**Background**

We build welding cells for body shops that run short batches of several vehicle variants. Each cell has two six-axis robot arms, two fixtures that turn a panel over, four fixed fixtures for rails, and the frames of a safety fence. Operators load by hand between cycles. Controllers, welding sets, fence mesh and light curtains are added on site.

**Goals**

- Twenty cells a year. This is a middle-priced product: cost matters, but so does uptime.
- Each arm carries 50 kg, centred up to 200 mm in front of the tool flange and 100 mm off its axis.
- The wrist covers a radius of 1.8 m. The three main axes reach 150°/s on short moves. Repeatability is ±0.2 mm.
- A reloaded pressing returns to within ±0.3 mm on its fixture, and stays held if air fails.
- Panels are welded on both faces: level, upside down, and tilted at least 25° either way. The fixture locks in each position. If it is turned by hand, the effort stays under 200 N.
- Two people can move a turn-over fixture out for retooling without lifting gear.

**Constraints**

- Floor space 5.2 x 4 m. Fence at least 2 m high, with at most 180 mm open underneath. One opening at the front and one at the rear, each at least 900 mm clear.
- Work lies 750 to 1,050 mm above the floor for loading.
- No unit over 750 kg.
- Tool flange ISO 9409-1-100-6-M8.
- Supply: 400 V three-phase, 5 kW mean for both arms; air at 6 bar.
- Arms to IP54, among spatter and grinding dust.
- Pressings are 2 mm steel: panels about 590 x 200 mm, rails 430 and 510 mm long. Each has a 20.2 mm round hole and a 16.2 mm wide slot, 330 mm apart on panels and 340 or 420 mm on rails.

**Design reasoning**

**Why two arms, and where they stand**

The turn-over fixtures stand in front of and behind the arms, with a rail table in each corner. One arm in the middle would need 2.1 m of horizontal reach to the farthest rail corner, and would weld alone. Two arms 1,000 mm apart cut that distance to 1.80 m.

Each arm has a 150 mm shoulder offset, an 870 mm lower arm, and an elbow 170 mm up and 1,016 mm out. Stretched, that gives 150 + 870 + √(170² + 1,016²) = 2,050 mm to the wrist centre. With a torch pointing down 350 mm below the flange, about 1,860 mm is left at rail height, so the far corner is still reachable.

The arms must also work behind themselves. A fixed stop lug on the first axis would leave a dead sector. Instead, a block on the base swings a pawl on the turret against one of two buffers, which frees ±180°.

**Holding 50 kg at full stretch**

At the shoulder the tool alone asks 50 × 9.81 × 2.288 m = 1,122 N m. The links' own weight brings this to an estimated 2,550 to 3,000 N m. The reducer is rated at 3,100 N m, and the motor gives 30 × 131 × 0.85 = 3,340 N m. The margin is thin, so every kilogram beyond the elbow counts.

At the elbow the tool asks 50 × 9.81 × 1.418 m = 696 N m. Forearm and wrist add roughly 390 N m. The reducer is rated at 1,225 N m and the motor gives 12 × 131 × 0.85 = 1,336 N m.

The tool's centre lies 388 mm from the wrist centre, which makes 190 N m on axis 4 or 5, plus the head's own weight, against 245 N m. Axis 6 needs 49 N m and has 190.

All six reducers are cycloidal units whose main bearings carry the next link, so no separate joint bearings are needed at the main axes. Spring brakes hold a parked arm without motor current, which helps the mean power.

**Keeping motors out of the wrist**

Three 5.2 kg motors at the wrist would be the simplest drive. They would add about 160 N m at the shoulder compared with motors at the elbow, more than the margin at the upper estimate. They would also bring cables into the spatter. So the motors sit behind the elbow and drive three shafts, one inside another, through the forearm. Mitre gears turn the corners in the wrist.

The price is backlash and whirl. The 12 mm inner shaft turns at 2,960 rpm when axis 6 runs at 355°/s. Over its full 858 mm span it would whirl near 2,000 rpm. A needle bearing inside the middle tube cuts the free span to about 683 mm, and simple supports then give about 3,130 rpm.

**Leading the cables past three axes**

An outside loop is cheap but snags on fixtures. Here the harness crosses each main axis on its centre, so it only twists. Axes 1 and 3 have hollow reducers, with the motor set aside and driving a centre gear; a steel pipe keeps grease off the cables. At axis 2 the motor takes the centre on one side, so the harness crosses in a duct on the other side and climbs inside the lower arm. Nothing electrical goes beyond the elbow.

**Forty arms a year: cast links**

Dies don't pay at this volume, and welded boxes would need many parts to form the cable room and gear rooms. Eleven housings, links and covers of an arm are sand cast, with 1.5° draft and 3 mm of stock on machined faces.

The base is grey iron. Turret, lower arm, wrist body and wrist head are ductile iron. The elbow housing, forearm, motor box, cable duct and cast covers are aluminium A356. The forearm tube is 115 mm across with walls of 14 mm tapering to 11 mm. Near its root about 680 N m gives only 7 MPa, and the elbow drive's 3,000 N m peak 30 MPa, against a fatigue strength of about 60 MPa, so weight and casting decide there, not strength. Both reducer seats of the lower arm are bored in one set-up, which keeps axes 2 and 3 parallel.

The spur gears are hobbed and case-hardened. Each base takes four M20 anchors; a 7,000 N m peak at the shoulder, with the arm facing straight ahead, pulls 7,000 / (2 × 0.395 m) = 8.9 kN on each of a pair. Facing a corner, it pulls 7,000 / 0.602 m = 11.6 kN on one, and anchor and floor must be chosen for that.

**Turning a panel over**

A motor-driven turnover would need a drive, a gearbox and its own safety functions for a move made only between cycles. The cradle is therefore turned by hand in two plummer blocks. It overhangs by about 110 N m; a 2,000 N gas spring on a 50 mm crank carries 2,000 × 0.05 = 100 N m of that. Over a full turn the spring leaves an estimated 13 N m at worst. A lined collar drags with an estimated 27 N m, twice that, so a freed cradle stays put.

A tapered 10 mm pin drops into one of six hardened bushes on a 105 mm radius: level, upside down, and 30° either side of both. A sensor must report the pin seated before an arm may start.

The stands are welded S235 on locking castors.

**Finding the pressing again**

A 20 mm pin enters the round hole and a 16 mm pin the slot. The sizes differ, so a pressing seats only one way round. With 0.1 mm of play at each pin, the panel's far end can shift 0.22 mm sideways. Rests and slides lie on shims, set at try-out against the pin posts; the dowel holes are then reamed through into the plate. Toggle clamps stay locked without air.

Plates are laser cut and frames are sawn tube, welded; riser feet, slide seats and dowel holes are machined after welding.

**Fence frames**

Ten posts carry eight frames in two U shapes. The frames beside the openings are welded to the corner posts. With the other end free, 300 N at its top corner would put 300 × 1,690 / 1,333 = 380 MPa on the top rail, far past the 235 MPa yield. So an anchored post is welded to the rails there too. It stands outside the frame and 40 mm back from its end, which keeps its foot out of the opening. Even alone it sees only 300 × 2,164 / 6,240 = 104 MPa. The rails are solid 20 mm bar: 300 N at mid-length bends one by 11 mm, where tube with a 2 mm wall would give 18 mm.

**Building and servicing it**

Base, turret and lower arm go together first. The upper arm is built on the bench and bolted on. The harness is drawn in before the duct lid and shoulder cover close, with the duct and shoulder cap drawn back to clamp it in the lower arm; the elbow cover, fitted on the bench, comes off again to plug in the motors under it. The arms are then anchored, the turn-over fixtures rolled in, the tables anchored, and the fence put up last, each side with its laser scanner. Grease nipples are reached from outside, and the wrist motors come out once the elbow cover is off.

**Check against the brief**

- Payload: not shown. The shoulder is closest, at up to 3,000 of 3,100 N m on estimated masses. These must be worked out part by part; if they run over, the upper arm must be lightened or the shoulder reducer enlarged. To be tested.
- Reach: met, 2,050 mm for 1,800.
- Speed: 175°/s by gearing for the 150 asked, for short moves only; to be tested loaded.
- Repeatability: to be tested. The axis 1 gear mesh alone allows 0.06 mm at the wrist, and the axis 5 train 0.09 mm at the tool's centre.
- Reloading: met, 0.22 mm sideways and 0.23 mm in all at a panel's corner, under 0.3 mm. Held without air: met by the toggles.
- Turn-over positions: met, with 30° of tilt for 25° and a locking pin. Effort about (13 + 27) N m / 0.245 m = 163 N of 200 N, to be tested.
- Welding both faces: missed. The cradle's deck is a closed plate, so the panel's underside is reached only through a 170 mm gap. Before release the deck needs windows under the panel, with the valves below it moved aside; the model doesn't have them yet. Still to be worked out are the windows' places between pin posts and clamp risers, the hoses' way round them, the deck's stiffness and the cradle's balance. Each torch must then be tried there.
- Moving a fixture out: to be tested. It rolls, but at 1,690 mm over its feet it can't leave sideways. It has to be turned between the tables and rolled out endwise through the opening, and that is tight. The turn must first be laid out in the model; if it doesn't clear, the tables have to move.
- Floor space: met, 4.62 x 3.73 m over the post feet, within 5.2 x 4 m. Fence: met, 2.21 m high (at least 2), 150 mm open below (at most 180), openings 1,020 mm (at least 900).
- Loading height: met, 862 and 954 mm, between 750 and 1,050.
- Unit mass: about 560 kg for an arm, the heaviest unit, of 750 kg; to be weighed.
- Tool flange, 400 V and 6 bar: met, with six M8 on a 100 mm circle, and motors and valves for that supply. Mean power and IP54: to be tested.
- Cost: not costed; prices are needed before release. Uptime: not shown; the lives of reducers and bearings have to be worked out.

Weak spots, with what each still needs:

- The inner wrist shaft runs only 5% below its whirl speed; axis 6 stays slower until a run-up test, and a second needle bearing must go in if the shaft whirls.
- The arms can reach past the fence, so the controller's safety zones must contain them, stopping distance included. That stays open until proved on site.
- The castors don't locate a fixture, so its position is measured again after every move.
- Operators walk inside to load the tables. Both arms stop, and the site's safety system must prevent a restart with someone inside. A light curtain doesn't see anyone already past it, so two safety laser scanners watch the floor inside, 240 mm up, and block the restart. They stand at opposite sides of the fence, 800 mm off its middle, one to the rear and one to the front. Level with the arms, they would leave a patch about 440 mm wide between the two arms unseen. Arm bases and fixtures stand in their view, so it must still be checked that nobody can stand unseen behind them; any blind spot needs a further scanner.

design.py (build123d, millimetres) builds the pieces and their assembly, and ends with product, the parts list, where each made piece names the folder of its shop programs. Part 1 of 6:

FILE: design.py
"""Body welding cell: two six-axis arms of 50 kg payload, two trunnion fixtures, four fixture tables and the frames of a fence.

Controllers, welding equipment, the fence's mesh and the light curtains are added on site.
"""

import math
from collections import defaultdict, namedtuple
from contextlib import contextmanager
from functools import cache

from build123d import *


O, X, Y, Z = Vector(0, 0, 0), Vector(1, 0, 0), Vector(0, 1, 0), Vector(0, 0, 1)
ADD, CUT = Mode.ADD, Mode.SUBTRACT


def polar(r, angle):
    return r * math.cos(math.radians(angle)), r * math.sin(math.radians(angle))


# ---- Standards, stock and fits
PITCH = {3: 0.5, 4: 0.7, 5: 0.8, 6: 1, 8: 1.25, 10: 1.5, 12: 1.75, 16: 2, 20: 2.5}
CLEAR = {3: 3.4, 4: 4.5, 5: 5.5, 6: 6.6, 8: 9, 10: 11, 12: 13.5, 16: 17.5, 20: 24}
HEAD = {3: 5.5, 4: 7, 5: 8.5, 6: 10, 8: 13, 10: 16, 12: 18, 16: 24, 20: 30}  # ISO 4762, class 12.9
SOCKET = {3: 2.5, 4: 3, 5: 4, 6: 5, 8: 6, 10: 8, 12: 10, 16: 14, 20: 17}
FINE = 1.5  # pitch of plungers and connectors
THIN_SHEET, SHEET, PLATE_6, PLATE_8, PLATE_10, PLATE_13, PLATE_16, PLATE_19, PLATE_25, PLATE_32 = 1.52, 3.04, 6.35, 7.94, 9.53, 12.7, 15.88, 19.05, 25.4, 31.75
STOCK = 3  # on every machined face of a casting
SKIM = 1  # on a milled face of plate or bar
DRAFT, BLEND = 1.5, 3
LEAD = 0.5  # lead-in chamfers
EDGE_BREAK = 0.5  # on cut edges that a hand meets
PRESS, DRIVE, SLIP, REGISTER = 0.01, 0.04, 0.04, 0.03  # on the shaft's diameter
HUB_GRIP = 0.02  # comes off a gear's bore where it shares a bearing's seat on the shaft
BACKLASH, MITRE_BACKLASH = 0.06, 0.06  # comes off each spur tooth, in mm, and off each mitre tooth, in modules
GUARD_GAP = 0.9  # beside a slide block
GASKET, SQUEEZED = 2, 1.7
HARDENED_DOWEL_PIN_D = 8  # diameter, m6
HARDENED_DOWEL_PIN_L = 20  # length over all
HARDENED_DOWEL_PIN_C = 1.6  # length of the lead chamfer, 15 degrees
DOWEL_D, DOWEL_L = HARDENED_DOWEL_PIN_D, HARDENED_DOWEL_PIN_L  # ISO 8734
DOWEL_TIGHT, DOWEL_SLIP = 7.98, 8.02  # reamed P7 in the part that keeps the dowel, F7 in the one that comes off it
DIAMOND_LAND, DIAMOND_WAIST = 1.2, 6
PIN_SLOT_W, PIN_SLOT_L = DOWEL_D + SLIP, 12  # takes a main reducer's dowel
MARK_D = 3  # a pair of dimples on each axis stands in line at its zero

# ---- Axes of an arm: it faces +y, with the lower arm on its left
J2_OUT, J2_UP, LOWER_ARM, ELBOW_UP, FOREARM, WRIST = 150, 565, 870, 170, 1016, 175
J2_AT = Vector(0, J2_OUT, J2_UP)
J3_AT = J2_AT + Z * LOWER_ARM
J4_AT = J3_AT + Z * ELBOW_UP
J5_AT = J4_AT + Y * FOREARM
J5_POSE = -50

# ---- Bought drives
Motor = namedtuple("Motor", "name square pilot circle screw flange shaft reach key end_screw length brake cap cap_length rotor")
BIG = Motor("Main motor", 174, 114.3, 200, 12, 18, 32, 54, 10, 8, 200, 40, 100, 40, 104)
LONG = BIG._replace(name="Shoulder motor", length=237)
MID = Motor("Elbow motor", 130, 110, 145, 8, 12, 24, 28, 8, 6, 177, 34, 80, 33, 76)
SMALL = Motor("Wrist motor", 90, 80, 100, 6, 8, 19, 55, 6, 6, 147, 26, 52, 28, 50)
SHAFT_SHOULDER, PLUG = 5, 12  # from a motor's flange; how far its sockets stand out
Reducer = namedtuple("Reducer", "name case pilot carrier length deep front back case_circle case_count case_screw case_grip circle count screw spigot sleeve cord")
J1_GEARING = Reducer("J1 reducer", 340, 284, 260, 87, 60, 8, 70, 312, 12, 12, 35, 220, 12, 12, 140, 100, 3)
J2_GEARING = Reducer("J2 reducer", 310, 260, 236, 75, 40, 3, 28, 286, 16, 10, 14, 190, 12, 12, 100, 48, 3)
J3_GEARING = Reducer("J3 reducer", 230, 186, 166, 65, 36, 3, 23, 208, 12, 8, 11, 130, 12, 10, 100, 72, 3)
WRIST_GEARING = Reducer("Wrist reducer", 130, 106, 94, 50, 50, 16, 32, 118, 8, 6, 16, 78, 8, 6, 63, 42, 2)
SPIGOT, CARRIER_GRIP, O_RING_AT, O_RING_SQUEEZE = 4, 25, 8, 0.5
O_RING_RAMP, INPUT_SUNK = 20, 5  # slope of a bore's lead-in for its O-ring; how far an input ends behind its carrier's face
GALLERY, GREASE_PORT, GREASE_PORTS = SPIGOT + 3, 6, 6  # spent grease leaves a main reducer through its spigot's face, into the floor of the link's seat
# J1 and J3 are hollow: the motor stands aside and drives a centre gear, and a pipe leads the harness through. Reach: from the motor's flange to the gear's seat
Centre = namedtuple("Centre", "motor module teeth pinion face reach pilot circle web recess")
J1_CENTRE, J3_CENTRE, GEAR_SCREWS = Centre(BIG, 2.5, 88, 24, 22, 53, 66, 83, 12, 190), Centre(MID, 2, 64, 24, 16, 36, 48, 60, 8, 100), 8
Pipe = namedtuple("Pipe", "d bore start shoulder end")
Seal = namedtuple("Seal", "bore outside width")  # DIN 3760
J1_SEAL, J3_SEAL, J4_SEAL, J5_SEAL, TRUNNION_SEAL = Seal(55, 68, 8), Seal(40, 52, 7), Seal(32, 47, 7), Seal(22, 35, 7), Seal(45, 60, 7)
FACE_CORD, FACE_RECESS = 1.5, 1.2  # an O-ring round every spigot that opens into grease, squeezed 20%
Bearing = namedtuple("Bearing", "name bore outside width")
B6001, B6006, B6007, B6301, B6809, B6900, B6904 = (Bearing(f"Bearing {n}", *s) for n, *s in (
    (6001, 12, 28, 8), (6006, 30, 55, 13), (6007, 35, 62, 14), (6301, 12, 37, 12), (6809, 45, 58, 7), (6900, 10, 22, 6), (6904, 20, 37, 9)))
NEEDLES, NEEDLE_CUP = Bearing("Needle bearing", 12, 16, 10), 0.5  # HK 1210
Mitre = namedtuple("Mitre", "teeth bore toe heel seat hub end")  # toe, heel, seat (where the shaft ends) and end are measured from the cone's apex
J5_MITRE, J6_MITRE = Mitre(28, 22, 21.5, 28, 35, 35, 48), Mitre(22, 12, 11.5, 16.5, 12.5, 20, 25)
GRADED = 1  # a ground ring behind each mitre gear is picked in steps of 0.02, after measuring
NOSE_BEARING_AT = J6_MITRE.end + GRADED  # the J6 shaft's front bearing sits in the J5 mitre gear
BUFFER_D, BUFFER_H = 40, 15

# ---- Parallel key DIN 6885 A and grease nipple DIN 71412 A
PARALLEL_KEY_B = 4  # width
PARALLEL_KEY_H = 4  # height
PARALLEL_KEY_L = 10  # length over the round ends
PARALLEL_KEY_CHAMFER = 0.2  # chamfer of the long edges
KEY_W, KEY_L, KEY_SUNK = PARALLEL_KEY_B, PARALLEL_KEY_L, 2  # sunk less deep than usual in the thin tubes
GREASE_NIPPLE_D = 6  # thread, major diameter
GREASE_NIPPLE_DEEP = 5.5  # length of the thread
GREASE_NIPPLE_AF = 7  # hexagon, across flats
GREASE_NIPPLE_BODY = 3  # height of the hexagon
GREASE_NIPPLE_ANGLE = 0  # the head's lean from the thread's axis
GREASE_NIPPLE_Z = 3  # height at which the head's axis leaves the thread's
GREASE_NIPPLE_OUT = 0  # along the head's axis to its foot
GREASE_NIPPLE_HEAD = 6.5  # diameter of the head's bead, which the coupler grips
DRAIN_PLUG, RELIEF_PLUG = (12, 10, 6), (6, 8, 3)  # thread, length, socket

# ---- Base
BASE_HALF, BASE_BACK, BASE_FRONT, BASE_HIGH, BASE_TOP, BASE_CEILING = 252, -242, 303, 125, 175, 147
LUG_HALF, LUG_HIGH, NOTCH_HALF = 267, 35, 188
WING_OUT, WING_BACK, WING_FRONT = 240, 262, 284
ANCHORS = [(x, y) for x in (-227, 227) for y in (-195, 200)]
BASE_PINS = [(-195, -155), (195, 160)]  # put an arm back in its place on the floor plate
PORT_W, PORT_H, PORT_UP = 230, 108, 62
PORT_SCREWS = [(u, v) for u in (-102, 102) for v in (-42, 42)]
REAR_PORT, SIDE_PORT = Plane((0, -245, PORT_UP), X, -Y), Plane((255, 5, PORT_UP), Y, X)
WINDOW_W, WINDOW_H = 180, 66
POWER_AT, POWER_CUTOUT, POWER_FLANGE = -33, (108, 35), (140, 43)  # bulkhead housing of size 24B
POWER_SCREWS = [(u, v) for u in (-65, 65) for v in (-16, 16)]
ENCODER_AT, RECEPTACLE_D, RECEPTACLE_DEEP = 66, 40, 30
ENCODER_SCREWS = [(u, v) for u in (-20, 20) for v in (-20, 20)]
RECEPTACLES = {"Power receptacle": (POWER_AT, POWER_SCREWS), "Encoder receptacle": (ENCODER_AT, ENCODER_SCREWS)}
BATTERY_AT, BATTERY_SCREWS, BATTERY_DEEP = 34, (-38, 38), 112
BOARD_AT, BOARD_W, BOARD_H, BOARD_T, STANDOFF = -50, 56, 44, 1.6, 10
EARTH_AT = Vector(-70, -30, BASE_CEILING)
BOARD_SCREWS = [(u, v) for u in (-23.5, 23.5) for v in (-17.5, 17.5)]
BOARD_PLACE, BOARD_PLUGS = SIDE_PORT.location * Pos(BOARD_AT, 0, -STANDOFF) * Rot(180, 0, 0), [(20, -1), (-20, -1)]
PLUG_PITCHES, BACKUP_WIRE = (2, 2.5), 1.4  # JST PH for the cells and XH for the encoders, so that the leads can't be swapped
J1_PIPE = Pipe(J1_SEAL.bore, 47, BASE_CEILING, BASE_TOP - GALLERY, 322)
BASE_DRAIN = (Vector(0, 180, 157), Y, 119)
Clamp = namedtuple("Clamp", "at length height width spacing")  # two shells, DIN 3015-1, round a rubber insert with a hole for each cable
BASE_CLAMP = Clamp(Plane((-110, 0, PORT_UP), X, -Z), 86, 66, 30, 66)

# ---- J1's stop: a block on the base swings a pawl on the turret against one of two buffers, 2 degrees past either end
PAWL_AT, PAWL_L, PAWL_W, PAWL_SWING, PAWL_EAR, PAWL_RISE = Vector(0, 200, 275), 100, 36, 27, 55, 16
PAWL_MIDDLE, PAWL_SEAT = PAWL_AT.Y + PLATE_25 / 2, PAWL_AT - Y * 0.4
PAWL_BUFFERS = [(Vector(x, PAWL_MIDDLE, PAWL_AT.Z + PAWL_RISE + BUFFER_H), -Z) for x in (-PAWL_EAR, PAWL_EAR)]
STOP_BLOCK_AT, STOP_BLOCK_L, STOP_BLOCK_H, STOP_BLOCK_FOOT, STOP_TOOTH, STOP_BLOCK_SCREWS = Vector(0, -214, 140), 124, 60, 16, 20, (-44, 44)
STOP_PIN_D, STOP_JOURNAL = 25, 28
PAWL_PIN, ELBOW_PIN = (36, 26.2), (60, 54)  # lengths of shank and journal

# ---- Turret
DECK_D, DECK_TOP, DECK_PAD, GEAR_ROOM_D, GEAR_ROOM_TOP = 380, 335, -20, 264, 307
DECK_UNDER = BASE_TOP + J1_GEARING.back
ARM_FACE = -110  # where the lower arm seats on both carriers
TOWER_LEFT, TOWER_RIGHT, TOWER_R, J2_MOTOR_FACE = ARM_FACE + J2_GEARING.back, -8, 165, -10
TOWER_BACK = J2_OUT - TOWER_R
BARREL_HOLES = (-22, -12)
J1_GEAR_AT = DECK_TOP - J1_CENTRE.reach
J1_MESH = -22
J1_MOTOR_AT = Vector(J1_CENTRE.module * (J1_CENTRE.teeth + J1_CENTRE.pinion) / 2, 0, DECK_TOP).rotate(Axis.Z, J1_MESH)
LUG_FRONT, J2_STOP = 145, 137  # the lower arm's lug lies flat on the front buffer at this angle
BUFFERS = [(J2_AT + Vector(-110, LUG_FRONT + BUFFER_H, 228).rotate(Axis.X, -J2_STOP), (-Y).rotate(Axis.X, -J2_STOP)), (Vector(-86, -42, 635), Z)]
# Grease ways are a mouth, the way out of it and a depth. A main reducer is filled from behind, and drained through the link on its carrier
TURRET_NIPPLES = [(Vector(-DECK_D / 2 - 2, 0, 295), -X, 62), (Vector(-33, J2_OUT + TOWER_R + 2, J2_UP), Y, 42)]
BOX_LEFT, BOX_BACK, BOX_FRONT, BOX_WALL, BOX_RIM, BOX_FLOOR = -60, -255, 272, 8, 16, 12
BOX_SIDE = [(-195, DECK_TOP - STOCK), (215, DECK_TOP - STOCK), (BOX_FRONT, 400), (BOX_FRONT, 676), (22, 688), (BOX_BACK, 549), (BOX_BACK, 430)]
BOX_SCREWS = [(85, 52), (165, 52), (85, 150), (135, 105)]
SEAM_SLOPE = 58
SEAM = Plane((250, 0, 340), Y, Z.rotate(Axis.Y, SEAM_SLOPE))  # between motor box and shoulder cover
SEAM_SCREWS = [(-95, 15), (0, 15), (95, 15), (190, 15), (261, 90), (261, 190), (261, 290), (261, 380), (190, 432), (110, 432), (28, 397), (-105, 320), (-244, 232), (-244, 140), (-170, 72)]
COVER_WALL, COVER_FLANGE, COVER_OUT, COVER_TOP = 5, 6, 295, 665
# Facets are a point and the way out of the body.
SHOULDER_FACETS = [((0, 0, COVER_TOP), Z), ((COVER_OUT, 0, 0), X), ((150, 250, 500), (0.02, 1, 0.013)), ((150, -233, 500), (0.02, -1, 0.013)),
                   ((COVER_OUT, 204, 0), (1, 1, 0)), ((COVER_OUT, 25, 0), (9, -4, 0)), ((0, 25, COVER_TOP), (0, -1, 2)),
                   ((COVER_OUT, 0, 418), (14, 0, -15)), ((COVER_OUT, 204, 480), (5, 7, -5))]
BOX_FACETS = [((BOX_LEFT, -120, 0), (-1, -1, 0)), ((COVER_OUT + 20, 25, 0), (9, -4, 0))]
DUCT_AT, DUCT_OUT, DUCT_IN, DUCT_R, DUCT_LEG, DUCT_WALL, DUCT_END = Vector(BOX_LEFT, -68, 386), -290, -236, 105, 46, 6, 10
DUCT_STRIP, DUCT_STRIP_TILT = Vector(-262, -18, 523.5), 39
DUCT_CIRCLE, CABLE_HOLE, J2_SLEEVE = 60, 42, (62, 70, 24)
DUCT_SCREWS = [(u * DUCT_CIRCLE / 2, v * DUCT_CIRCLE / 2) for u, v in ((1, 0), (0, 1), (-1, 0), (0, -1))]
DUCT_LID_SCREWS = [(-97, 357), (-1, 534), (150, 662), (247, 565), (208, 487), (77, 415)]

# ---- Lower arm, about J2. Rows: height, outer face, inner face, half width
ARM_ROWS = [(0, -214, -115, 138), (290, -228, -114, 92), (440, -235, -122, 82), (755, -232, -118, 80), (790, -205, -117, 79), (LOWER_ARM, -204, -116, 78)]
ARM_WALL, ARM_WEB, ARM_PAD, ARM_LAND = 14, 20, 85, 1
ARM_CLAMP = Clamp(Plane((-168, 0, 70), Y, -X), 59, 42, 30, 40)
Boss = namedtuple("Boss", "up d mouth face circle gearing")
ARM_BOSSES = [Boss(0, 300, 250, -220, 275, J2_GEARING), Boss(LOWER_ARM, 236, 190, -210, 213, J3_GEARING)]
ARM_DRAINS = [(Vector(ARM_FACE - 10, -boss.d / 2, boss.up), -Y, (boss.d - boss.gearing.spigot) / 2 + 14) for boss in ARM_BOSSES]
CAP_SCREWS = 6

# ---- Elbow, about J3
ELBOW_FACE, ELBOW_R, ELBOW_RIGHT, J3_MOTOR_FACE = ARM_FACE + J3_GEARING.back, 118, -7, -9
J3_MOTOR_AT = Vector(J3_MOTOR_FACE, -J3_CENTRE.module * (J3_CENTRE.teeth + J3_CENTRE.pinion) / 2, 0)
J3_GEAR_AT, J3_ROOM_FLOOR, PINION_ROOM = J3_MOTOR_FACE - J3_CENTRE.reach, -27, (58, 41)
J3_PIPE = Pipe(J3_SEAL.bore, 34, ARM_FACE - ARM_WEB - 2, ARM_FACE - GALLERY, J3_ROOM_FLOOR + J3_SEAL.width)
ELBOW_HALF, ELBOW_TOP, ELBOW_STEP, HOOD_OUT, HOOD_TOP, HOOD_UNDER, HOOD_WALL = 108, 282, 122, 210, 76, -90, 6
MOTOR_WALL, WALL_FRONT, GEARBOX_FRONT, FOREARM_ROOT, GEARBOX_BORE = 90, 112, 182, 220, 100
HOOD_SIDE = [(-197, 37), (-197, -6), (-160, -79), (-97, -110), (MOTOR_WALL + 20, HOOD_UNDER + 2), (MOTOR_WALL + 20, HOOD_TOP), (20, HOOD_TOP), (-60, 109), (-147, 98)]
CROWN_BACK = ((0, -116, 231), (0, -30, 7))
CROWN_FACETS = [((ELBOW_HALF, 0, 0), X), ((-ELBOW_HALF, 0, 0), -X), ((0, MOTOR_WALL, ELBOW_TOP), (0, -1, 22)), ((0, -116, 231), (0, -4, 3)), CROWN_BACK,
                ((-ELBOW_HALF, -116, 231), (-7, -6, -3)), ((0, MOTOR_WALL + 20, 0), Y), ((0, 0, 50), -Z)]
FLARE_FACETS = [CROWN_BACK, ((ELBOW_HALF, -116, 231), (12, 2, 7)), ((0, -62, 231), (0, 4, -1)), ((0, 0, 50), -Z), ((40, 0, 0), -X), ((HOOD_OUT - 10, 0, 0), X), ((0, 0, 228), Z)]
CROWN_CHEEK = [(100, 78), (100, 277), (84, 277), (-42, 150), (-42, 108), (22, 78)]
ELBOW_SCREWS = [(-100, 273), (0, 273), (100, 273), (101, 170), (201, 67), (201, -81), (95, -82), (15, -81), (-100, 162)]
SKIRT_SIDE, CROWN_ARCH = [(-70, 159), HOOD_SIDE[-1], *HOOD_SIDE[:5]], 156  # round the J3 boss
HOOD_SLOT, SLOT_R = [(120, -67), (120, 67), (-155, 67), (-155, -67)], 16  # passes the J3 motor and the harness
FOAM, FOAM_W = 6, 7  # the gasket round that slot
ELBOW_MARK = Y.rotate(Axis.X, -30)
ELBOW_STOP, ELBOW_BUFFER = Vector(-ELBOW_HALF, *polar(158, 35)), (STOP_JOURNAL, 44, ELBOW_PIN[1])  # meets the lower arm 2.5 degrees past either end
ROOT_OUT, ROOT_PAIR, ROOT_FLANGE = 71, 12, 20
ROOT_DOWEL = Vector(0, FOREARM_ROOT, ROOT_OUT).rotate(Axis.Y, -135)
ROOT_POCKET, ROOT_POCKET_FLOOR, ROOT_POCKET_R = [(-28, FOREARM_ROOT + ROOT_FLANGE), (28, FOREARM_ROOT + ROOT_FLANGE), (28, 350), (-28, 350)], ROOT_OUT - 10, 7
ELBOW_NIPPLES = [(Vector(-38, 0, -ELBOW_R - 2), -Z, 32), (Vector(20, 160, ELBOW_UP - 90), -Z, 48)]
ELBOW_VENTS = [(Vector(20, 160, ELBOW_UP + 90), Z, 48)]
TOOL_PLUG_AT = Vector(175, WALL_FRONT, 50)
FRONT_HOLES = [(x, z) for x in (75, 140) for z in (-45, 30)]  # for the user's valves
MODULE, FACE, MESH = 1.5, 12, 67.5  # spur stages of the wrist
Stage = namedtuple("Stage", "name angle pinion teeth at shaft")  # angle: where the motor lies about the forearm; at: the gear's rear face
J4_STAGE, J5_STAGE, J6_STAGE = STAGES = [Stage("J4", -45, 30, 60, 151, 30), Stage("J5", 135, 30, 60, 124, 20), Stage("J6", 45, 36, 54, 110, 10)]
GEAR_SEAT, BEARING_FLOAT = 16, 1  # both inner shafts are located at their mitre gears; their rear bearings float either way, as the aluminium forearm grows 0.3 more when warm

# ---- Forearm and wrist; lengths run along y from J4's start, or from the wrist centre
TUBE_D, NECK_LENGTH, NECK_D = 115, 131, 72
TUBE_WALLS = 14, 11  # at the root and at the wrist: the tube freezes toward its riser
WRIST_ROOT = FOREARM - NECK_LENGTH
FOREARM_END = WRIST_ROOT - WRIST_GEARING.back
ROOT_SPIGOT, FOREARM_PADS, PAD_SCREWS, PAD_UP, NECK_RIBS = 8, (385, 725), (-20, 20), 66, 8
KEEPER_CIRCLE, KEEPERS, END_FLOAT, WRIST_GREASE_AT = 68, 3, 0.02, 96
HUB_LEFT, HUB_RIGHT, CHEEK_GAP, J5_SWING = -46, 44, 2, 125
TRUNNION_AT, HUB_FLOOR = HUB_LEFT + 1 + TRUNNION_SEAL.width, -22  # the outer face of J5's left bearing; the floor of the mitre gears' room
WRIST_NIPPLES, WRIST_VENTS = [(Vector(-NECK_D / 2 - 2, -WRIST_GREASE_AT, 0), -X, 16)], [(Vector(10, 0, WRIST_GEARING.carrier / 2), Z, 18)]
CHEEK_FLOOR, CHEEK_FACE, CHEEK_R, CHEEK_TEETH, CHEEK_TOOTHED = HUB_LEFT - 14, HUB_LEFT - 28, 35, 26, (2, 12)
IDLER_AT = MODULE * CHEEK_TEETH
LAY_AT, CHEEK_ROOM_R = 2 * IDLER_AT, 24
RETAINER_SCREWS = [(k * IDLER_AT, z) for k in (0.5, 1.5) for z in (-20, 20)]
CHEEK_SCREWS = [(-29.5, 0), *((y, z) for y in (IDLER_AT / 2, LAY_AT) for z in (-29.5, 29.5))]
SHIM, MITRE_ROOM, CARTRIDGE_LIP, CARTRIDGE_FLANGE, IDLER_HOLE = (12.1, 17, 3), 40, 2, 47.5, 11.97
HEAD_R = 61
HEAD_NIPPLES, HEAD_VENTS = ([(Vector((CHEEK_FLOOR + CHEEK_FACE) / 2, 50, 0) + way * CHEEK_R, way, 12), (Y * 88 + slant * (HEAD_R + 1), slant, 48)]
                           for way, slant in ((Z, Z.rotate(Axis.Y, -40)), (-Z, Z.rotate(Axis.Y, -140))))
DISC_D, DISC_TOP, DISC_CIRCLE, DISC_SCREWS, DISC_FLANGE = 160, 103, 150, 8, 8
DISC_SEAT = HUB_RIGHT + WRIST_GEARING.front
FLANGE_D, FLANGE_T, FLANGE_CIRCLE, FLANGE_RECESS = 125, 18, 100, 63  # ISO 9409-1-100-6-M8
HEAD_FACE = WRIST - FLANGE_T - WRIST_GEARING.back
# Each drive shaft: its stage, both ends, the stock's outside and bore, where its rear shoulder is, and its front seat's size and length
Shaft = namedtuple("Shaft", "stage start end d bore shoulder nose front")
J4_SEAL_AT, J5_SEAL_AT = FOREARM_ROOT - ROOT_SPIGOT + B6006.width + 1 + J4_SEAL.width, WRIST_ROOT - INPUT_SUNK - J5_SEAL.width  # their air sides
TRACK_RUNOUT = 6
J4_SHAFT = Shaft(J4_STAGE, J4_STAGE.at + B6904.width + 2 * BEARING_FLOAT + 2, WRIST_ROOT - 20, 33, 24, FOREARM_ROOT - ROOT_SPIGOT + B6006.width, 30, 30)
J5_SHAFT = Shaft(J5_STAGE, J5_STAGE.at + B6900.width + 2 * BEARING_FLOAT + 2, FOREARM - J5_MITRE.seat, 22.225, 14, J4_STAGE.at + BEARING_FLOAT + B6904.width, J5_MITRE.bore, J5_MITRE.end - J5_MITRE.seat)
J6_SHAFT = Shaft(J6_STAGE, J6_STAGE.at + FACE - GEAR_SEAT, FOREARM - J6_MITRE.seat, NEEDLES.bore, 0, J5_STAGE.at + BEARING_FLOAT + B6900.width, J6_MITRE.bore, J6_MITRE.end - J6_MITRE.seat)
NEEDLES_DEEP, NEEDLES_WAY = 175, 16.272

# ---- Harness: where each cable lies in the bundle (motor and encoder of J1 to J6, then the tool's), and its last bends
BUNDLE, GROMMET, DECK_GRIP, ARM_GRIP, LANE_R, LOW_LANE_R = 28, 10, 2.5, 1.8, 9.3, 18.3
MAIN_CABLE, ARM_CABLE, ENCODER_CABLE, TOOL_CABLE = 9, 7, 4.5, 6
Lane = namedtuple("Lane", "d radius angle")
LOW_LANES = [Lane(d, LOW_LANE_R, angle) for d, angle in zip(2 * (MAIN_CABLE, ENCODER_CABLE), (180, 145, 255, 220))]
ARM_LANES = [Lane(d, LANE_R, angle) for d, angle in zip(4 * (ARM_CABLE, ENCODER_CABLE), (0, 45, 180, 225, 90, 135, 270, 315))] + [Lane(TOOL_CABLE, 0, 0)]
SLACK_AT, SLACK_R, J1_BEND, J3_BEND, J3_RISE = Vector(-55, 170, PORT_UP), 75, 80, 62, -177  # a U in the base; the bends into both pipes; where the bundle rises to J3
DECK_GROMMET, ARM_GROMMET = Z * (DECK_TOP - GROMMET - 1), J3_AT + X * (J3_MOTOR_FACE - GROMMET)
TAILS = {"J1": ([((46, 26, 450), Z), ((70, 30, 548), Z), ((100, 18, 582), (5, -2, 0))], [((12, -46, 470), Z), ((33, -52, 530), Z)]),
         "J2": ([((75, 42, 415), (5, 1, 1)), ((242, 91, 490), (5, 0, 2)), ((277, 91, 532), Z)], [((72, 36, 385), (4, 1, 0)), ((247, 150, 460), Z)]),
         "J3": ([((132, 3, -2), X)], [((93, -3, 9), (2, -1, 1)), ((165, -70, 71), (2, -2, 1))]),
         "J4": ([((26, -10, 38), (1, -1, 3)), ((44, -71, 67), -Y), ((29, -102, 94), (-1, 0, 2))], [((49, -24, 42), (2, 0, 1)), ((62, -58, 65), (-1, -1, 0))]),
         "J5": ([((35, -105, 156), -X), ((-44, -105, 194), (-2, 0, 1))], [((17, -89, 148), (-2, 0, 1)), ((-22, -78, 157), -X)]),
         "J6": ([((41, -110, 171), (-1, 0, 2))], [((55, -86, 150), (-3, 7, 4))])}
CROWN_BRANCH = [((36, 0, 0), X), ((88, -26, 54), (0, -2, 3)), ((88, -72, 78), -Y), ((80, -112, 120), (-1, 0, 4))]  # the cables of J5 and J6 stay tied over the J3 motor

# ---- The cell
ARMS = {"A": Pos(500, -40, 0), "B": Pos(-500, -40, 0)}
TRUNNIONS = {"front": Pos(53, -710, 0), "rear": Pos(-43, 730, 0)}
CASTOR_TURNS = {"front": 180, "rear": 0}
TABLE_X, TABLE_Y, TABLE_TURN = 1380, 1215, 35
TABLES = {f"table {n}": Pos(i * TABLE_X, j * TABLE_Y + 12, 0) * Rot(0, 0, i * j * TABLE_TURN + 90 * (j + 1)) for n, (i, j) in enumerate(((-1, -1), (1, -1), (1, 1), (-1, 1)), 1)}
FENCES = {"right": Rot(0, 0, 0), "left": Rot(0, 0, 180)}
FENCE_X, FENCE_Y, POST_W, POST_D, POST_H = 2250, 1750, 60, 40, 2190
FRAME_W, FRAME_H, FRAME_UP, FRAME_TUBE, FRAME_HOLES = FENCE_Y - POST_D, 2040, 1170, 20, (-730, 730)
SLEEVE, SLEEVE_HOLE = (8.2, 10), 10.5  # keeps the bolts from crushing the tubes
POST_ANCHORS = [(-62, -18), (-25, 45), (48, 14), (14, -42)]
END_POST_BACK = 60  # from the end of a frame beside an opening to its post, whose foot so stays out of the opening
SCANNER_AT, SCAN_UP = (2160, 800), 240  # it looks under the trunnions' tie beams and over their feet

# ---- Trunnion, along x
CASTOR_D, CASTOR_H, CASTOR_TRAIL, CASTOR_PLATE, CASTOR_Y = 160, 195, 55, 4, 245
CASTOR_HOLES = [(x, y) for x in (-52.5, 52.5) for y in (-40, 40)]
FOOT_W, FOOT_L, COLUMN, COLUMN_H, BRACE, BRACE_SLOPE, BRACE_OUT = 175, 625, 150, 533, 40, 58, 182
TIE_L, TIE_W, TIE_H, TIE_UP, TIE_PLATE = 1302, 80, 60, 295, (140, 130)
TIE_SCREWS = [(y, z) for y in (-54, 54) for z in (-48, 48)]
PEDESTAL_X = TIE_L / 2 + PLATE_13 + PLATE_19 + COLUMN / 2
TOP_W, TOP_L, BLOCK_X, BLOCK_H, BLOCK_W, BLOCK_L, BLOCK_FOOT, BLOCK_BOLTS = 181, 380, 722, 110, 86, 300, 32, (-120, 120)
BLOCK_FACE, BLOCK_CIRCLE = 44, 100  # the bearing's cover and its screws
BLOCK_WASHER = (17, 30, 3)  # ISO 7089, bridges the wide hole in the block's foot
PEDESTAL_TOP = CASTOR_H + COLUMN_H + 2 * PLATE_19
TRUNNION_UP = PEDESTAL_TOP + PLATE_13 + PLATE_6 + BLOCK_H  # on a shim and a packer
TOP_GUSSET, TOP_GUSSETS_APART = 105, 110
JOURNAL, STUB_D, STUB_T, STUB_CIRCLE, STUB_SCREWS, INSERT_FROM, INSERT_TO = 50, 130, 16, 96, 6, -32, 48
# A gas spring in the left column pushes a crank on the stub shaft, and so carries the cradle's 110 N m of overhang
COLUMN_WALL, EYE_W, EYE_SPACER, CRANK, CRANK_CIRCLE, BALANCER_FOOT = 8, 16, 12, 50, 35, 290
CRANK_LEAN = 10  # the crank points at the cradle's centre of mass, which the slide draws aside
EYE_HEAD, EYE_BALL = 12, 18
BALANCER_X = PEDESTAL_X + COLUMN / 2 - COLUMN_WALL - EYE_SPACER - EYE_W / 2
STUB_END = BALANCER_X - EYE_W / 2 - EYE_SPACER - PLATE_13
BRACKET_X, BRACKET_W, BRACKET_UP, BRACKET_DOWN, SHELF_L, SHELF_UNDER = 658, 245, 85, -185, 150, -105
SHELF_SCREWS = [(x, y) for x in (515, 548) for y in (-65, 65)]
INDEX_R, INDEX_PIN, INDEX_GAP, INDEX_TRAVEL, INDEX_ANGLES = 105, 10, 1.5, 8, (0, 30, 150, 180, 210, 330)
INDEX_PLATE, INDEX_RAMP, INDEX_LAND = (BRACKET_W - 4, 2 * BRACKET_UP - 8), 22, 1  # ramps lift a pin that was let go beside the plate
INDEX_HOLES, INDEX_SCREWS = [polar(INDEX_R, angle) for angle in INDEX_ANGLES], [(y, z) for y in (-70, 70) for z in (-45, 45)]
INDEX_BUSH, INDEX_TAPER = (15, 7.9), 5  # the pin's cone finds a bush that stands 0.5 off, and seats in it without play
INDEX_DOWEL, INDEX_DOWEL_SUNK, INDEX_PLAY = polar(88, 15), 3, 0.1  # the plate's diamond pin, and its play on the stub's flange
# A lined collar drags on the left stub shaft with 27 N m, twice what the gas spring leaves over, so the freed cradle stays
STUB_NECK, LINING, BRAKE_SLIT, BRAKE_SCREW, BRAKE_EAR = 64, 3, 3, 50, 20
DISCS, DISC_T, DISC_FITTED = 8, 0.7, 0.8  # disc springs A 12.5, each 1 high when free: 600 N
CRADLE_L, CRADLE_W, CRADLE_TUBE, CRADLE_LEG, CRADLE_PAD_X, CRADLE_DECK = 1060, 490, 60, 40, 515, (900, 450)
CRADLE_TOP = SHELF_UNDER - PLATE_19
CRADLE_WORK = 170  # height of the pressing over the deck
CRADLE_CLAMPS = [Pos(400, -35, 0) * Rot(0, 0, 180), Pos(400, 75, 0) * Rot(0, 0, 180), Pos(-410, -70, 0), Pos(-410, 60, 0)]
CRADLE_PINS, CRADLE_PADS, SLIDE_POST_AT = [(-235, 0), (95, 0)], [(-162, -188), (372, -188)], Vector(238, -175, 0)
SLIDE_POST, SLIDE_UP, SLIDE_POST_FOOT = (40, 70, 215), 115, (-52, 52, -78, 42)
POST_SEAT, POST_SEAT_W, POST_SCREWS, POST_DOWELS = SKIM - SLIDE_POST[0] / 2, 88, [(-38, 2), (38, 2)], [(-38, 28), (38, 28)]
REST_PLATE_AT, REST_PLATE_PAD = Vector(-190, -40, 0), -33

# ---- Table, along x
TOOLING_L, TOOLING_W, LEG, LEG_X, LEG_Y, LEG_H, RAIL_UPS = 1000, 325, 50, 460, 135, 668, (70, 643)
BOLSTER, BOLSTER_PAD = 40, 64
TABLE_TOP = 2 * PLATE_13 + LEG_H + BOLSTER + PLATE_19
TABLE_FOOT, TABLE_WORK = (150, 110), 110
TABLE_CLAMP = Pos(0, 205, 0) * Rot(0, 0, -90)
Tooling = namedtuple("Tooling", "plate pressing slide pin")  # slide and pin: how far they stand from the table's middle
TOOLINGS = [Tooling("Tooling plate", "Rail pressing", 420, 170), Tooling("Long rail tooling plate", "Long rail pressing", 460, 210)]
TABLE_TOOLING = dict(zip(TABLES, 2 * TOOLINGS))
WORK_LINE, SLIDE_RISER, TABLE_HOSE_HOLES = -20, 22, [(-420, 42), (420, -82)]
TABLE_RESTS, REST, REST_SCREWS = [(-115, -70), (115, -70)], (80, 30, 42), (-28, 28)
SLIDE_RISER_SCREWS, LONG_DOWELS, LONG_DOWEL_L, LONG_DOWEL_SUNK = [(50, 0), (130, 0)], [(22, 0), (160, 28)], 50, 15  # the dowels run from the tooling plate into the slide's bed

# ---- Fixture units: x points at the work
CLAMP_HALF, CLAMP_RISE, CLAMP_REACH, CLAMP_SCREWS, CLAMP_GRIP, CLAMP_ARM = 35, 32, 130, (-62, -94), 64, 20
CRADLE_CLAMP_DROP, TABLE_CLAMP_DROP = 190, 345
PRESSING_T, RISER_FOOT, RISER_AT, RISER_SCREWS = 2, (90, 100), 82, [(-27, -32), (27, 32)]
RISER_DOWELS = [(-x, y) for x, y in RISER_SCREWS]
FOOT_T = 12  # a foot as it is faced after welding
SHIM_PACK, CLAMP_PRELOAD = 4, 0.3  # the finger meets the sheet this far before the toggle locks
# The pin posts are a fixture's datum. Each rest and slide lies on a shim, which is changed at try-out until it stands within 0.1 of them
PAD, PAD_SUNK, FINGER_SCREWS = (34, 24, 12), 7, (-9, 9)
FINGER, PAD_SEAT = (*PAD[:2], CLAMP_RISE - PRESSING_T - CLAMP_ARM / 2 - SHIM_PACK), PAD[2] + SHIM_PACK
CYLINDER, CYLINDER_L, STROKE, SLIDE_BLOCK_AT, SLIDE_BLOCK = 64, 110, 40, 120, (45, 50, 48)
CYLINDER_SCREWS = [(x, y) for x in (-15, -60) for y in (-26, 26)]
BED, BED_DOWELS, ROD_END, SLIDE_PIN_UP = PLATE_13, [(-37, -26), (-37, 26)], 75, 56
RAIL_AT, RAIL_L, RAIL_H, RAIL_SINK, CARRIAGE_H, CARRIAGE_FLANGE = 106, 140, 15, 5.3, 24, 8.9  # profile rail 15 with a flanged carriage
RAIL_SCREWS, CARRIAGE_SCREWS = [(RAIL_AT + x, 0) for x in (-60, 0, 60)], [(SLIDE_BLOCK[0] / 2 + x, y) for x in (-15, 15) for y in (-19, 19)]
POST_ROUND, POST_SPIGOT, PIN_SHANK, PIN_D, PIN_SUNK, PIN_RELIEF = 40, 20, 12, 16, 20, 4
POST_WASHER = (10.5, 28, 4)  # DIN 6340
# Pins: diameter, straight land, length to the point. The larger stands in a round hole and the smaller in a slot, so a pressing seats one way round only.
PINS = {"Datum pin": (20, 3, 22), "Locating pin": (PIN_D, 3, 22), "Slide pin": (PIN_D, 44, 44)}
VALVE, VALVE_SCREWS, VALVE_END, VALVE_PORTS = (130, 60, 40), (-55, 55), 47, 30
DUMP_VALVE, DUMP_SCREWS, DUMP_AT = (100, 50, 40), (-40, 40), 70
LINES, HOSE_HOLE_D, CYLINDER_PORTS = {-6: 6, 0: 4, 6: 6}, 22, (-34, -72, -96)  # place and size of hose, sensor lead and hose
CLAMP_HOSE_HOLE, POST_HOSE_HOLE, SUPPLY_HOLE = (-8, 0), (110, -150), (425, 20)


# ======== Features
Cut = namedtuple("Cut", "kind at axis d depth pitch", defaults=[0])
CUTS = []  # every hole, seat and keyway as it is drawn: the machinist's list


def facing(at, axis, x=None):
    """The plane at a point that looks along an axis."""
    axis = Vector(axis)
    return Plane(Vector(at), x or (Y if abs(axis.X) > 0.5 else X), axis)


def spots(plane, points, lift=0):
    return [plane.from_local_coords((u, v, lift)) for u, v in points]


def ring(at, axis, circle, count):
    """A bolt circle that starts half a step off the axes."""
    return spots(facing(at, axis), [polar(circle / 2, (k + 0.5) * 360 / count) for k in range(count)])


def outline(plane, points, radius=0, inset=0):
    with BuildSketch(plane) as sketch:
        Polygon(*points, align=None)
        if inset:
            offset(amount=-inset, kind=Kind.INTERSECTION)
        if radius:
            fillet(sketch.vertices(), radius)
    return sketch.sketch


def oblong(u0, u1, v0, v1):
    return [(u0, v0), (u1, v0), (u1, v1), (u0, v1)]


def centred(w, h):
    return oblong(-w / 2, w / 2, -h / 2, h / 2)


def prism(plane, points, depth, radius=0, taper=0, inset=0, mode=ADD):
    extrude(outline(plane, points, radius, inset), depth, plane.z_dir, taper=taper, mode=mode)


def block(x0, x1, y0, y1, z0, z1, radius=0, taper=0, mode=ADD):
    prism(Plane.XY.offset(z0), oblong(x0, x1, y0, y1), z1 - z0, radius, taper, mode=mode)


def turned(profile, at=O, axis=Z, mode=ADD):
    """Revolves a profile of (radius, height) about an axis."""
    plane = facing(at, axis)
    revolve(outline(Plane(plane.origin, plane.x_dir, -plane.y_dir), profile), Axis(plane.origin, plane.z_dir), mode=mode)


def rod(d, start, end, at=O, axis=Z, bore=0, mode=ADD):
    turned(oblong(bore / 2, d / 2, start, end), at, axis, mode)


def stepped(start, outside, inside=(), edge=LEAD):
    """The profile of a turned piece from its steps (diameter, up to height), with every outer corner chamfered."""
    def chain(steps):
        return [Vector(d / 2, z) for (d, end), begin in zip(steps, (start, *(s[1] for s in steps))) for z in (begin, end)]
    corners = chain(outside) + chain(inside or [(0, outside[-1][1])])[::-1]
    profile = []
    for before, at, after in zip(corners[-1:] + corners, corners, corners[1:] + corners[:1]):
        a, b = before - at, after - at
        broken = at.X > 0 and b.cross(a).Z > 0 and min(a.length, b.length) > 1.5 * edge
        profile += [at + a.normalized() * edge, at + b.normalized() * edge] if broken else [at]
    return [(p.X, p.Y) for p in profile]


def sink(kind, points, axis, d, depth, profile, pitch=0):
    """Cuts one round feature at each point; the axis points out of the metal."""
    with BuildPart() as tool:
        turned(profile)
    CUTS.extend(Cut(kind, Vector(p), Vector(axis), d, depth, pitch) for p in points)
    add([tool.part.moved(facing(p, axis).location) for p in points], mode=CUT)


def drill_point(d, depth):
    return [(d / 2, -depth), (0, -depth - d / 2 * math.tan(math.radians(31)))]


def drill(points, axis, d, depth):
    sink("drill", points, axis, d, depth, [(0, 0), (d / 2, 0), *drill_point(d, depth)])


def ream_drill(d):
    return round(d - (0.3 if d < 13 else 0.5), 1)


def ream(points, axis, d, depth):
    sink("ream", points, axis, d, depth, [(0, 0), (d / 2 + LEAD, 0), (d / 2, -LEAD), (d / 2, -depth), (ream_drill(d) / 2, -depth), *drill_point(ream_drill(d), depth + 0.5)])


def dowel_hole(at, axis, circle):
    """On a bolt circle, between two of its screws."""
    ream(spots(facing(at, axis), [(circle / 2, 0)]), axis, DOWEL_SLIP, DOWEL_L / 2 + 1)


def dowel_slot(at, axis, circle):
    """On a bolt circle, pointing at the spigot: the dowel clocks the link, and the spigot alone centres it."""
    mouth, depth = Plane(facing(at, axis).location * Pos(circle / 2, 0, 0)), DOWEL_L / 2 + 1
    CUTS.append(Cut("pin slot", mouth.origin, Vector(axis), PIN_SLOT_W, depth))
    for wider, deep, taper in ((0, depth, 0), (2 * LEAD, LEAD, 45)):
        with BuildSketch(mouth) as slot:
            SlotOverall(PIN_SLOT_L + wider, PIN_SLOT_W + wider)
        extrude(slot.sketch, -deep, taper=taper, mode=CUT)


def zero_mark(at, way):
    drill([at], way, MARK_D, 1)


def core_drill(d, pitch=0):
    return round(d - (pitch or PITCH[d]) + 0.01, 1)


def tap(points, axis, d, depth, pitch=0):
    """A thread at its major diameter, with two pitches of drilled hole under it."""
    core, pitch = core_drill(d, pitch), pitch or PITCH[d]
    sink("tap", points, axis, d, depth, [(0, 0), (d / 2, 0), (d / 2, -depth), (core / 2, -depth), *drill_point(core, depth + 2 * pitch)], pitch)


def counterbore(points, axis, d, height):
    """A flat seat for a screw's head at each point, cleared for a height above it."""
    sink("counterbore", points, axis, d, height, oblong(0, d / 2, 0, height))


def seat(at, axis, d, depth):
    """A fitting bore with a lead-in."""
    sink("seat", [at], axis, d, depth, [(0, 0), (d / 2 + LEAD, 0), (d / 2, -LEAD), (d / 2, -depth), (0, -depth)])


def pocket(at, axis, d, depth, kind="pocket"):
    sink(kind, [at], axis, d, depth, oblong(0, d / 2, -depth, 0))


def ramped_seat(gearing, at, axis, depth):
    """A reducer's bore, with a ramp whose mouth is wider than the O-ring on the pilot."""
    r, ramp = gearing.pilot / 2, 1 + gearing.cord / 2
    pocket(at, axis, gearing.pilot, depth, "bore")
    sink("ramp", [at], axis, gearing.pilot, ramp, [(0, 0), (r + ramp * math.tan(math.radians(O_RING_RAMP)), 0), (r, -ramp), (0, -ramp)])


def face_ring_bore(spigot):
    return round(spigot + 1)


def sealed_seat(at, axis, d, depth):
    """A seat with a recess at its mouth, for an O-ring that the mating flange squeezes."""
    pocket(at, axis, face_ring_bore(d) + 2 * FACE_CORD, FACE_RECESS)
    seat(at - axis * FACE_RECESS, axis, d, depth - FACE_RECESS)


def key_shape(d, at, width, length, sunk, height, mode):
    """A round-ended key, or its seat, on the +x side of a shaft along z."""
    with BuildSketch(Plane((d / 2 - sunk, 0, at), Z, X)) as slot:
        SlotOverall(length, width)
    extrude(slot.sketch, height, mode=mode)


def key_seat(d, at):
    CUTS.append(Cut("key seat", Vector(d / 2, 0, at), X, KEY_W, KEY_SUNK))
    key_shape(d, at, KEY_W, KEY_L, KEY_SUNK, KEY_W, CUT)


def keyway_depth(bore, width):
    return bore / 2 + min(width / 2, 3) + 0.2


def keyway(bore, start, end, width=KEY_W):
    block(0, keyway_depth(bore, width), -width / 2, width / 2, start, end, mode=CUT)


def flank(module, count, backlash, r, gap, side):
    """A point on one side of the gap between two involute teeth, 20 degrees."""
    def involute(r):
        angle = math.acos(min(module * count / 2 * math.cos(math.radians(20)) / r, 1))
        return math.tan(angle) - angle
    return polar(r, gap + side * math.degrees((math.pi / 2 + backlash / module) / count + involute(r) - involute(module * count / 2)))


def tooth_gap(module, count, backlash, gap, tip):
    """Both flanks and the root of the gap at an angle."""
    pitch = module * count / 2
    root = pitch - 1.25 * module
    foot = max(pitch * math.cos(math.radians(20)), root + 0.2 * module)
    flanks = [Edge.make_three_point_arc(*(flank(module, count, backlash, r, gap, side) for r in (foot, (foot + tip) / 2, tip))) for side in (-1, 1)]
    return flanks + Wire.make_polygon([flank(module, count, backlash, r, gap, side) for r, side in ((foot, -1), (root, -1), (root, 1), (foot, 1))], False).edges()


def teeth(module, count, start, end):
    """A spur gear's teeth; one stands on +x."""
    tip, step, rim = module * (count / 2 + 1), 360 / count, []
    for k in range(count):
        gap = (k + 0.5) * step
        rim += tooth_gap(module, count, BACKLASH, gap, tip)
        rim.append(Edge.make_three_point_arc(flank(module, count, BACKLASH, tip, gap, 1), polar(tip, gap + step / 2), flank(module, count, BACKLASH, tip, gap + step, -1)))
    extrude(Plane.XY.offset(start) * Face(Wire(rim)), end - start, Z)


def bevel_teeth(heel, count):
    """Cuts a mitre gear's straight teeth: on its back cone they are a spur gear's. A gap lies a quarter of a pitch off +x."""
    module, cone, spur = 2 * heel / count, heel * math.sqrt(2), count * math.sqrt(2)
    tip, back, backlash = cone + 1.2 * module, Plane(Z * 2 * heel, X - Z, X + Z), MITRE_BACKLASH * module
    gap = back * Face(Wire(tooth_gap(module, spur, backlash, 0, tip) + [Edge.make_line(*(flank(module, spur, backlash, tip, 0, side) for side in (-1, 1)))]))
    with BuildPart() as tool:
        loft([scale(gap, k, about=O, mode=Mode.PRIVATE) for k in (0.6, 1.1)], ruled=True)
    with PolarLocations(0, count, 90 / count):
        add(tool.part, mode=CUT)


def gear_body(profile, module, count, start, end):
    """A toothed disc with the hub and bore of its turned blank."""
    root = module * (count / 2 - 1.25)
    teeth(module, count, start, end)
    rod(2 * root - 2, start, end, mode=CUT)
    turned([(min(r, root - 1), z) for r, z in profile if r < root or z in (start, end)])


def trim(facets, inset=0):
    for at, way in facets:
        split(bisect_by=Plane(at, z_dir=way).offset(-inset), keep=Keep.BOTTOM)


def faceted(facets, inset=0):
    with BuildPart() as body:
        Box(2000, 2000, 2000)
        trim(facets, inset)
    return body.part


def face_off(at, way):
    """Takes the machining stock off a face that nothing overtops."""
    trim([(at, way)])


def break_edges(builder, *ways):
    """Chamfers the outline of the outermost face in each direction."""
    chamfer([edge for way in ways for edge in builder.faces().sort_by(Axis(O, way))[-1].outer_wire().edges()], EDGE_BREAK)


def blend(builder, which=Select.LAST, radius=BLEND):
    """Rounds a casting's inside corners: those that the last feature left, or all."""
    edges, sides = set(builder.edges(which)), defaultdict(list)
    for face in builder.faces():
        for edge in face.edges():
            if edge in edges:
                sides[edge].append(face.normal_at(edge @ 0.5))
    fillet([edge for edge, ways in sides.items() if ways[0].cross(ways[-1]).dot(edge % 0.5) < -0.35], radius)


def grease_bosses(ways):
    for at, way, _ in ways:
        rod(22, -8, 0, at, way)


def grease_way(ways):
    for at, way, depth in ways:
        drill([at], way, core_drill(GREASE_NIPPLE_D), depth)
        tap([at], way, GREASE_NIPPLE_D, 10)

def drain_way(ways):
    d, length, _ = DRAIN_PLUG
    for at, way, depth in ways:
        drill([at], way, core_drill(d, FINE), depth)
        tap([at], way, d, length + 4, FINE)


def clamp_screws(clamp, side):
    """Where a cable clamp's screws leave its foot (side -1) or bear on its top (1)."""
    return spots(clamp.at, [(-clamp.spacing / 2, 0), (clamp.spacing / 2, 0)], side * clamp.height / 2)


def clamp_bosses(clamp, height):
    for at in clamp_screws(clamp, -1):
        turned([(0, 2), (8, 2), (8 + height / 25, -height), (0, -height)], at, clamp.at.z_dir)


def clamp_seat(clamp):
    counterbore(clamp_screws(clamp, -1), clamp.at.z_dir, 22, 3)
    tap(clamp_screws(clamp, -1), clamp.at.z_dir, 6, 16)


# ======== Base
def base_room():
    """The hollow under the base; a wing of it cores out each front corner block"""
    side = [(166, -220), (166, -122), (230, -122), (230, 132), (166, 132), (166, WING_BACK), (WING_OUT, WING_BACK), (WING_OUT, WING_FRONT)]
    with BuildPart() as room:
        with BuildSketch(Plane.XY.offset(-STOCK)) as plan:
            corners = Polygon(*side, *((-x, y) for x, y in side[::-1]), align=None).vertices().sort_by(lambda corner: abs(corner.X))
            fillet(corners[:-4], 25)
            fillet(plan.vertices().sort_by(lambda corner: abs(corner.X))[-4:], 9)
        extrude(amount=104 + STOCK, taper=DRAFT)
        fillet(room.edges().group_by(Axis.Z)[-1], BLEND)
        turned([(0, 90), (158, 90), (152, BASE_CEILING - 8), (146, BASE_CEILING - 2), (0, BASE_CEILING - 2)])
    return room.part


def base_skin():
    side = [(NOTCH_HALF, BASE_BACK), (NOTCH_HALF, -145), (BASE_HALF, -145), (BASE_HALF, 155), (NOTCH_HALF, 155), (NOTCH_HALF, 245), (BASE_HALF + 10, 245), (BASE_HALF + 10, BASE_FRONT)]
    with BuildPart() as skin:
        prism(Plane.XY.offset(-STOCK), side + [(-x, y) for x, y in side[::-1]], BASE_HIGH + STOCK, 16, DRAFT)
        for back, front in ((BASE_BACK + 3, -150), (160, BASE_FRONT - 12)):  # anchor lugs
            block(-LUG_HALF, LUG_HALF, back, front, -STOCK, LUG_HIGH + 2, 35, DRAFT)
            blend(skin)
        block(-BASE_HALF + 6, BASE_HALF - 6, -200, 200, -STOCK, LUG_HIGH + 2, taper=DRAFT)
        turned([(0, 110), (184, 110), (178, 168), (138, 168), (134, BASE_TOP + STOCK), (0, BASE_TOP + STOCK)])
        blend(skin)
        loft([outline(Plane.XY.offset(z), oblong(120, x, back, front), 8) for z, x, back, front in ((BASE_HIGH - 1, 245, 15, 148), (164, 240, 60, 144))])
        prism(facing(STOP_BLOCK_AT - Z * 20, Z), centred(STOP_BLOCK_L + 12, 40), 20 + STOCK, 6, DRAFT)
        blend(skin)
        block(200, SIDE_PORT.origin.X + 6, -112, 122, -STOCK, BASE_HIGH - 5, 6, DRAFT)  # pads for both plates
        blend(skin)
        block(-117, 117, REAR_PORT.origin.Y - 6, -200, -STOCK, BASE_HIGH - 5, 6, DRAFT)
        blend(skin)
    return skin.part


def base_casting():
    with BuildPart() as casting:
        add(base_skin())
        add(base_room(), mode=CUT)
        clamp_bosses(BASE_CLAMP, BASE_CEILING - PORT_UP - BASE_CLAMP.height / 2)
        block(-160, BASE_CLAMP.at.origin.X + BASE_CLAMP.spacing / 2, -5, 5, 106, BASE_CEILING)  # a rib ties them to the wall
        for port in (REAR_PORT, SIDE_PORT):
            prism(port.offset(-40), centred(WINDOW_W, WINDOW_H), 60, 6, mode=CUT)
    return casting.part


def make_base():
    g = J1_GEARING
    with BuildPart() as base:
        add(base_casting())
        face_off(O, -Z)
        face_off(Z * BASE_TOP, Z)
        break_edges(base, Z, -Z)
        for port in (REAR_PORT, SIDE_PORT):
            prism(port, centred(PORT_W + 20, PORT_H + 40), 10, mode=CUT)
            tap(spots(port, PORT_SCREWS), port.z_dir, 6, 12)
        sealed_seat(Z * BASE_TOP, Z, g.spigot, GALLERY)
        seat(Z * J1_PIPE.shoulder, Z, J1_PIPE.d - 2, 26)
        drill([(0, g.spigot / 2 - 8, J1_PIPE.shoulder)], Z, 10, J1_PIPE.shoulder - BASE_DRAIN[0].Z)
        drain_way([BASE_DRAIN])
        clamp_seat(BASE_CLAMP)
        drill(ring(Z * BASE_TOP, Z, g.circle, g.count), Z, CLEAR[g.screw], 32)
        dowel_slot(Z * BASE_TOP, Z, g.circle)
        zero_mark((-174, 0, 168), Z)
        prism(facing(STOP_BLOCK_AT, Z), centred(STOP_BLOCK_L + 20, 48), STOCK + 1, mode=CUT)
        tap([STOP_BLOCK_AT + X * x for x in STOP_BLOCK_SCREWS], Z, 16, 23)
        ream(spots(Plane.XY, BASE_PINS), -Z, 16, 20)
        counterbore([*ring(Z * BASE_CEILING, Z, g.circle, g.count), EARTH_AT], -Z, 22, 3)
        tap([EARTH_AT], -Z, 6, 11)
        drill(spots(Plane.XY, ANCHORS), -Z, CLEAR[20], LUG_HIGH + 1)
        counterbore(spots(Plane.XY, ANCHORS, LUG_HIGH), Z, 44, 3)
    return base.part


def pipe_profile(pipe):
    """A long lead at its free end lifts the seal's lip."""
    profile = stepped(pipe.start, [(round(1.0015 * (pipe.d - 2), 2), pipe.shoulder), (pipe.d, pipe.end)], [(pipe.bore, pipe.end)])
    return [(r, min(z, pipe.end - 2) if r == pipe.d / 2 else z) for r, z in profile]


def make_cable_pipe(pipe):
    """Pressed into the link on a hollow reducer's carrier: it keeps the harness off the gears, and the grease off the harness"""
    with BuildPart() as piece:
        turned(pipe_profile(pipe))
    return piece.part


def make_stop_block():
    """Stands behind J1, in the pawl's way"""
    side = [(STOP_BLOCK_L / 2, 0), (STOP_BLOCK_L / 2, STOP_BLOCK_FOOT), (STOP_TOOTH, STOP_BLOCK_FOOT), (STOP_TOOTH / 2, STOP_BLOCK_H)]
    with BuildPart() as stop:
        add(make_plate(side + [(-x, y) for x, y in side[::-1]], PLATE_32))
        drill([(x, 0, PLATE_32 / 2) for x in STOP_BLOCK_SCREWS], -Y, CLEAR[16], STOP_BLOCK_FOOT + 1)
    return stop.part


def make_stop_pawl():
    """Hangs plumb; at the end of its swing an ear lies flat under a buffer"""
    ear = [Vector(u, v).rotate(Axis.Z, -PAWL_SWING) for u, v in ((PAWL_EAR + 18, -4), (PAWL_EAR + 18, PAWL_RISE), (26, PAWL_RISE))]
    side = [(PAWL_W / 2, -PAWL_L), (PAWL_W / 2, -46), *((p.X, p.Y) for p in ear), (14, 27)]
    with BuildPart() as pawl:
        add(make_plate(side + [(-x, y) for x, y in side[::-1]], PLATE_25, [(0, 0)], STOP_JOURNAL + 0.5))
    return pawl.part


def stop_pin_profile(shank, journal):
    return stepped(-shank, [(STOP_PIN_D + DRIVE, 0), (STOP_JOURNAL, journal), (STOP_JOURNAL + 10, journal + 6)], edge=0.8)


def make_stop_pin(shank, journal):
    """Carries J1's pawl or J3's buffer; a screw in its head draws it after a crash"""
    with BuildPart() as pin:
        turned(stop_pin_profile(shank, journal))
        tap([Z * (journal + 6)], Z, 12, 20)
    return pin.part


def make_connector_plate():
    """On the rear of the base"""
    with BuildPart() as plate:
        prism(Plane.XY, centred(PORT_W, PORT_H), PLATE_6, 6)
        with Locations(*PORT_SCREWS):
            Hole(CLEAR[6] / 2)
        prism(facing(X * POWER_AT, Z), centred(*POWER_CUTOUT), PLATE_6, 2, mode=CUT)
        with Locations((ENCODER_AT, 0)):
            Hole(RECEPTACLE_D / 2 + 0.5)
        tap([(at + u, v, PLATE_6) for at, screws in RECEPTACLES.values() for u, v in screws], Z, 4, PLATE_6 + 2)
    return plate.part


def make_battery_plate():
    with BuildPart() as plate:
        prism(Plane.XY, centred(PORT_W, PORT_H), PLATE_6, 6)
        with Locations(*PORT_SCREWS):
            Hole(CLEAR[6] / 2)
        tap([(BATTERY_AT + u, 0, 0) for u in BATTERY_SCREWS], -Z, 4, PLATE_6 + 2)
        tap([(BOARD_AT + u, v, 0) for u, v in BOARD_SCREWS], -Z, 3, PLATE_6 + 2)
    return plate.part


def make_backup_board():
    """Feeds the encoders from the cells, and from its capacitors while they are changed"""
    with BuildPart() as board:
        prism(Plane.XY, centred(BOARD_W, BOARD_H), BOARD_T)
        with Locations(*BOARD_SCREWS):
            Hole(3.2 / 2)
    return board.part


# ======== Turret
def motor_seat(motor, at, axis, depth, thread):
    sealed_seat(at, axis, motor.pilot, depth)
    tap(ring(at, axis, motor.circle, 4), axis, motor.screw, thread)


def reducer_seat(gearing, at, axis, thread, room=3):
    ramped_seat(gearing, at, axis, gearing.length - gearing.back + room)
    tap(ring(at, axis, gearing.case_circle, gearing.case_count), axis, gearing.case_screw, thread)


def coaxial_seat(motor, gearing, centre, face, thread):
    """The seat of a motor that plugs into its reducer: bored from the reducer's side, so that one set-up makes both."""
    at, floor = centre + X * face, ARM_FACE + gearing.length + 6
    seat(centre + X * floor, -X, motor.pilot, face - floor + STOCK)
    pocket(at, X, face_ring_bore(motor.pilot) + 2 * FACE_CORD, FACE_RECESS)
    tap(ring(at, X, motor.circle, 4), X, motor.screw, thread)
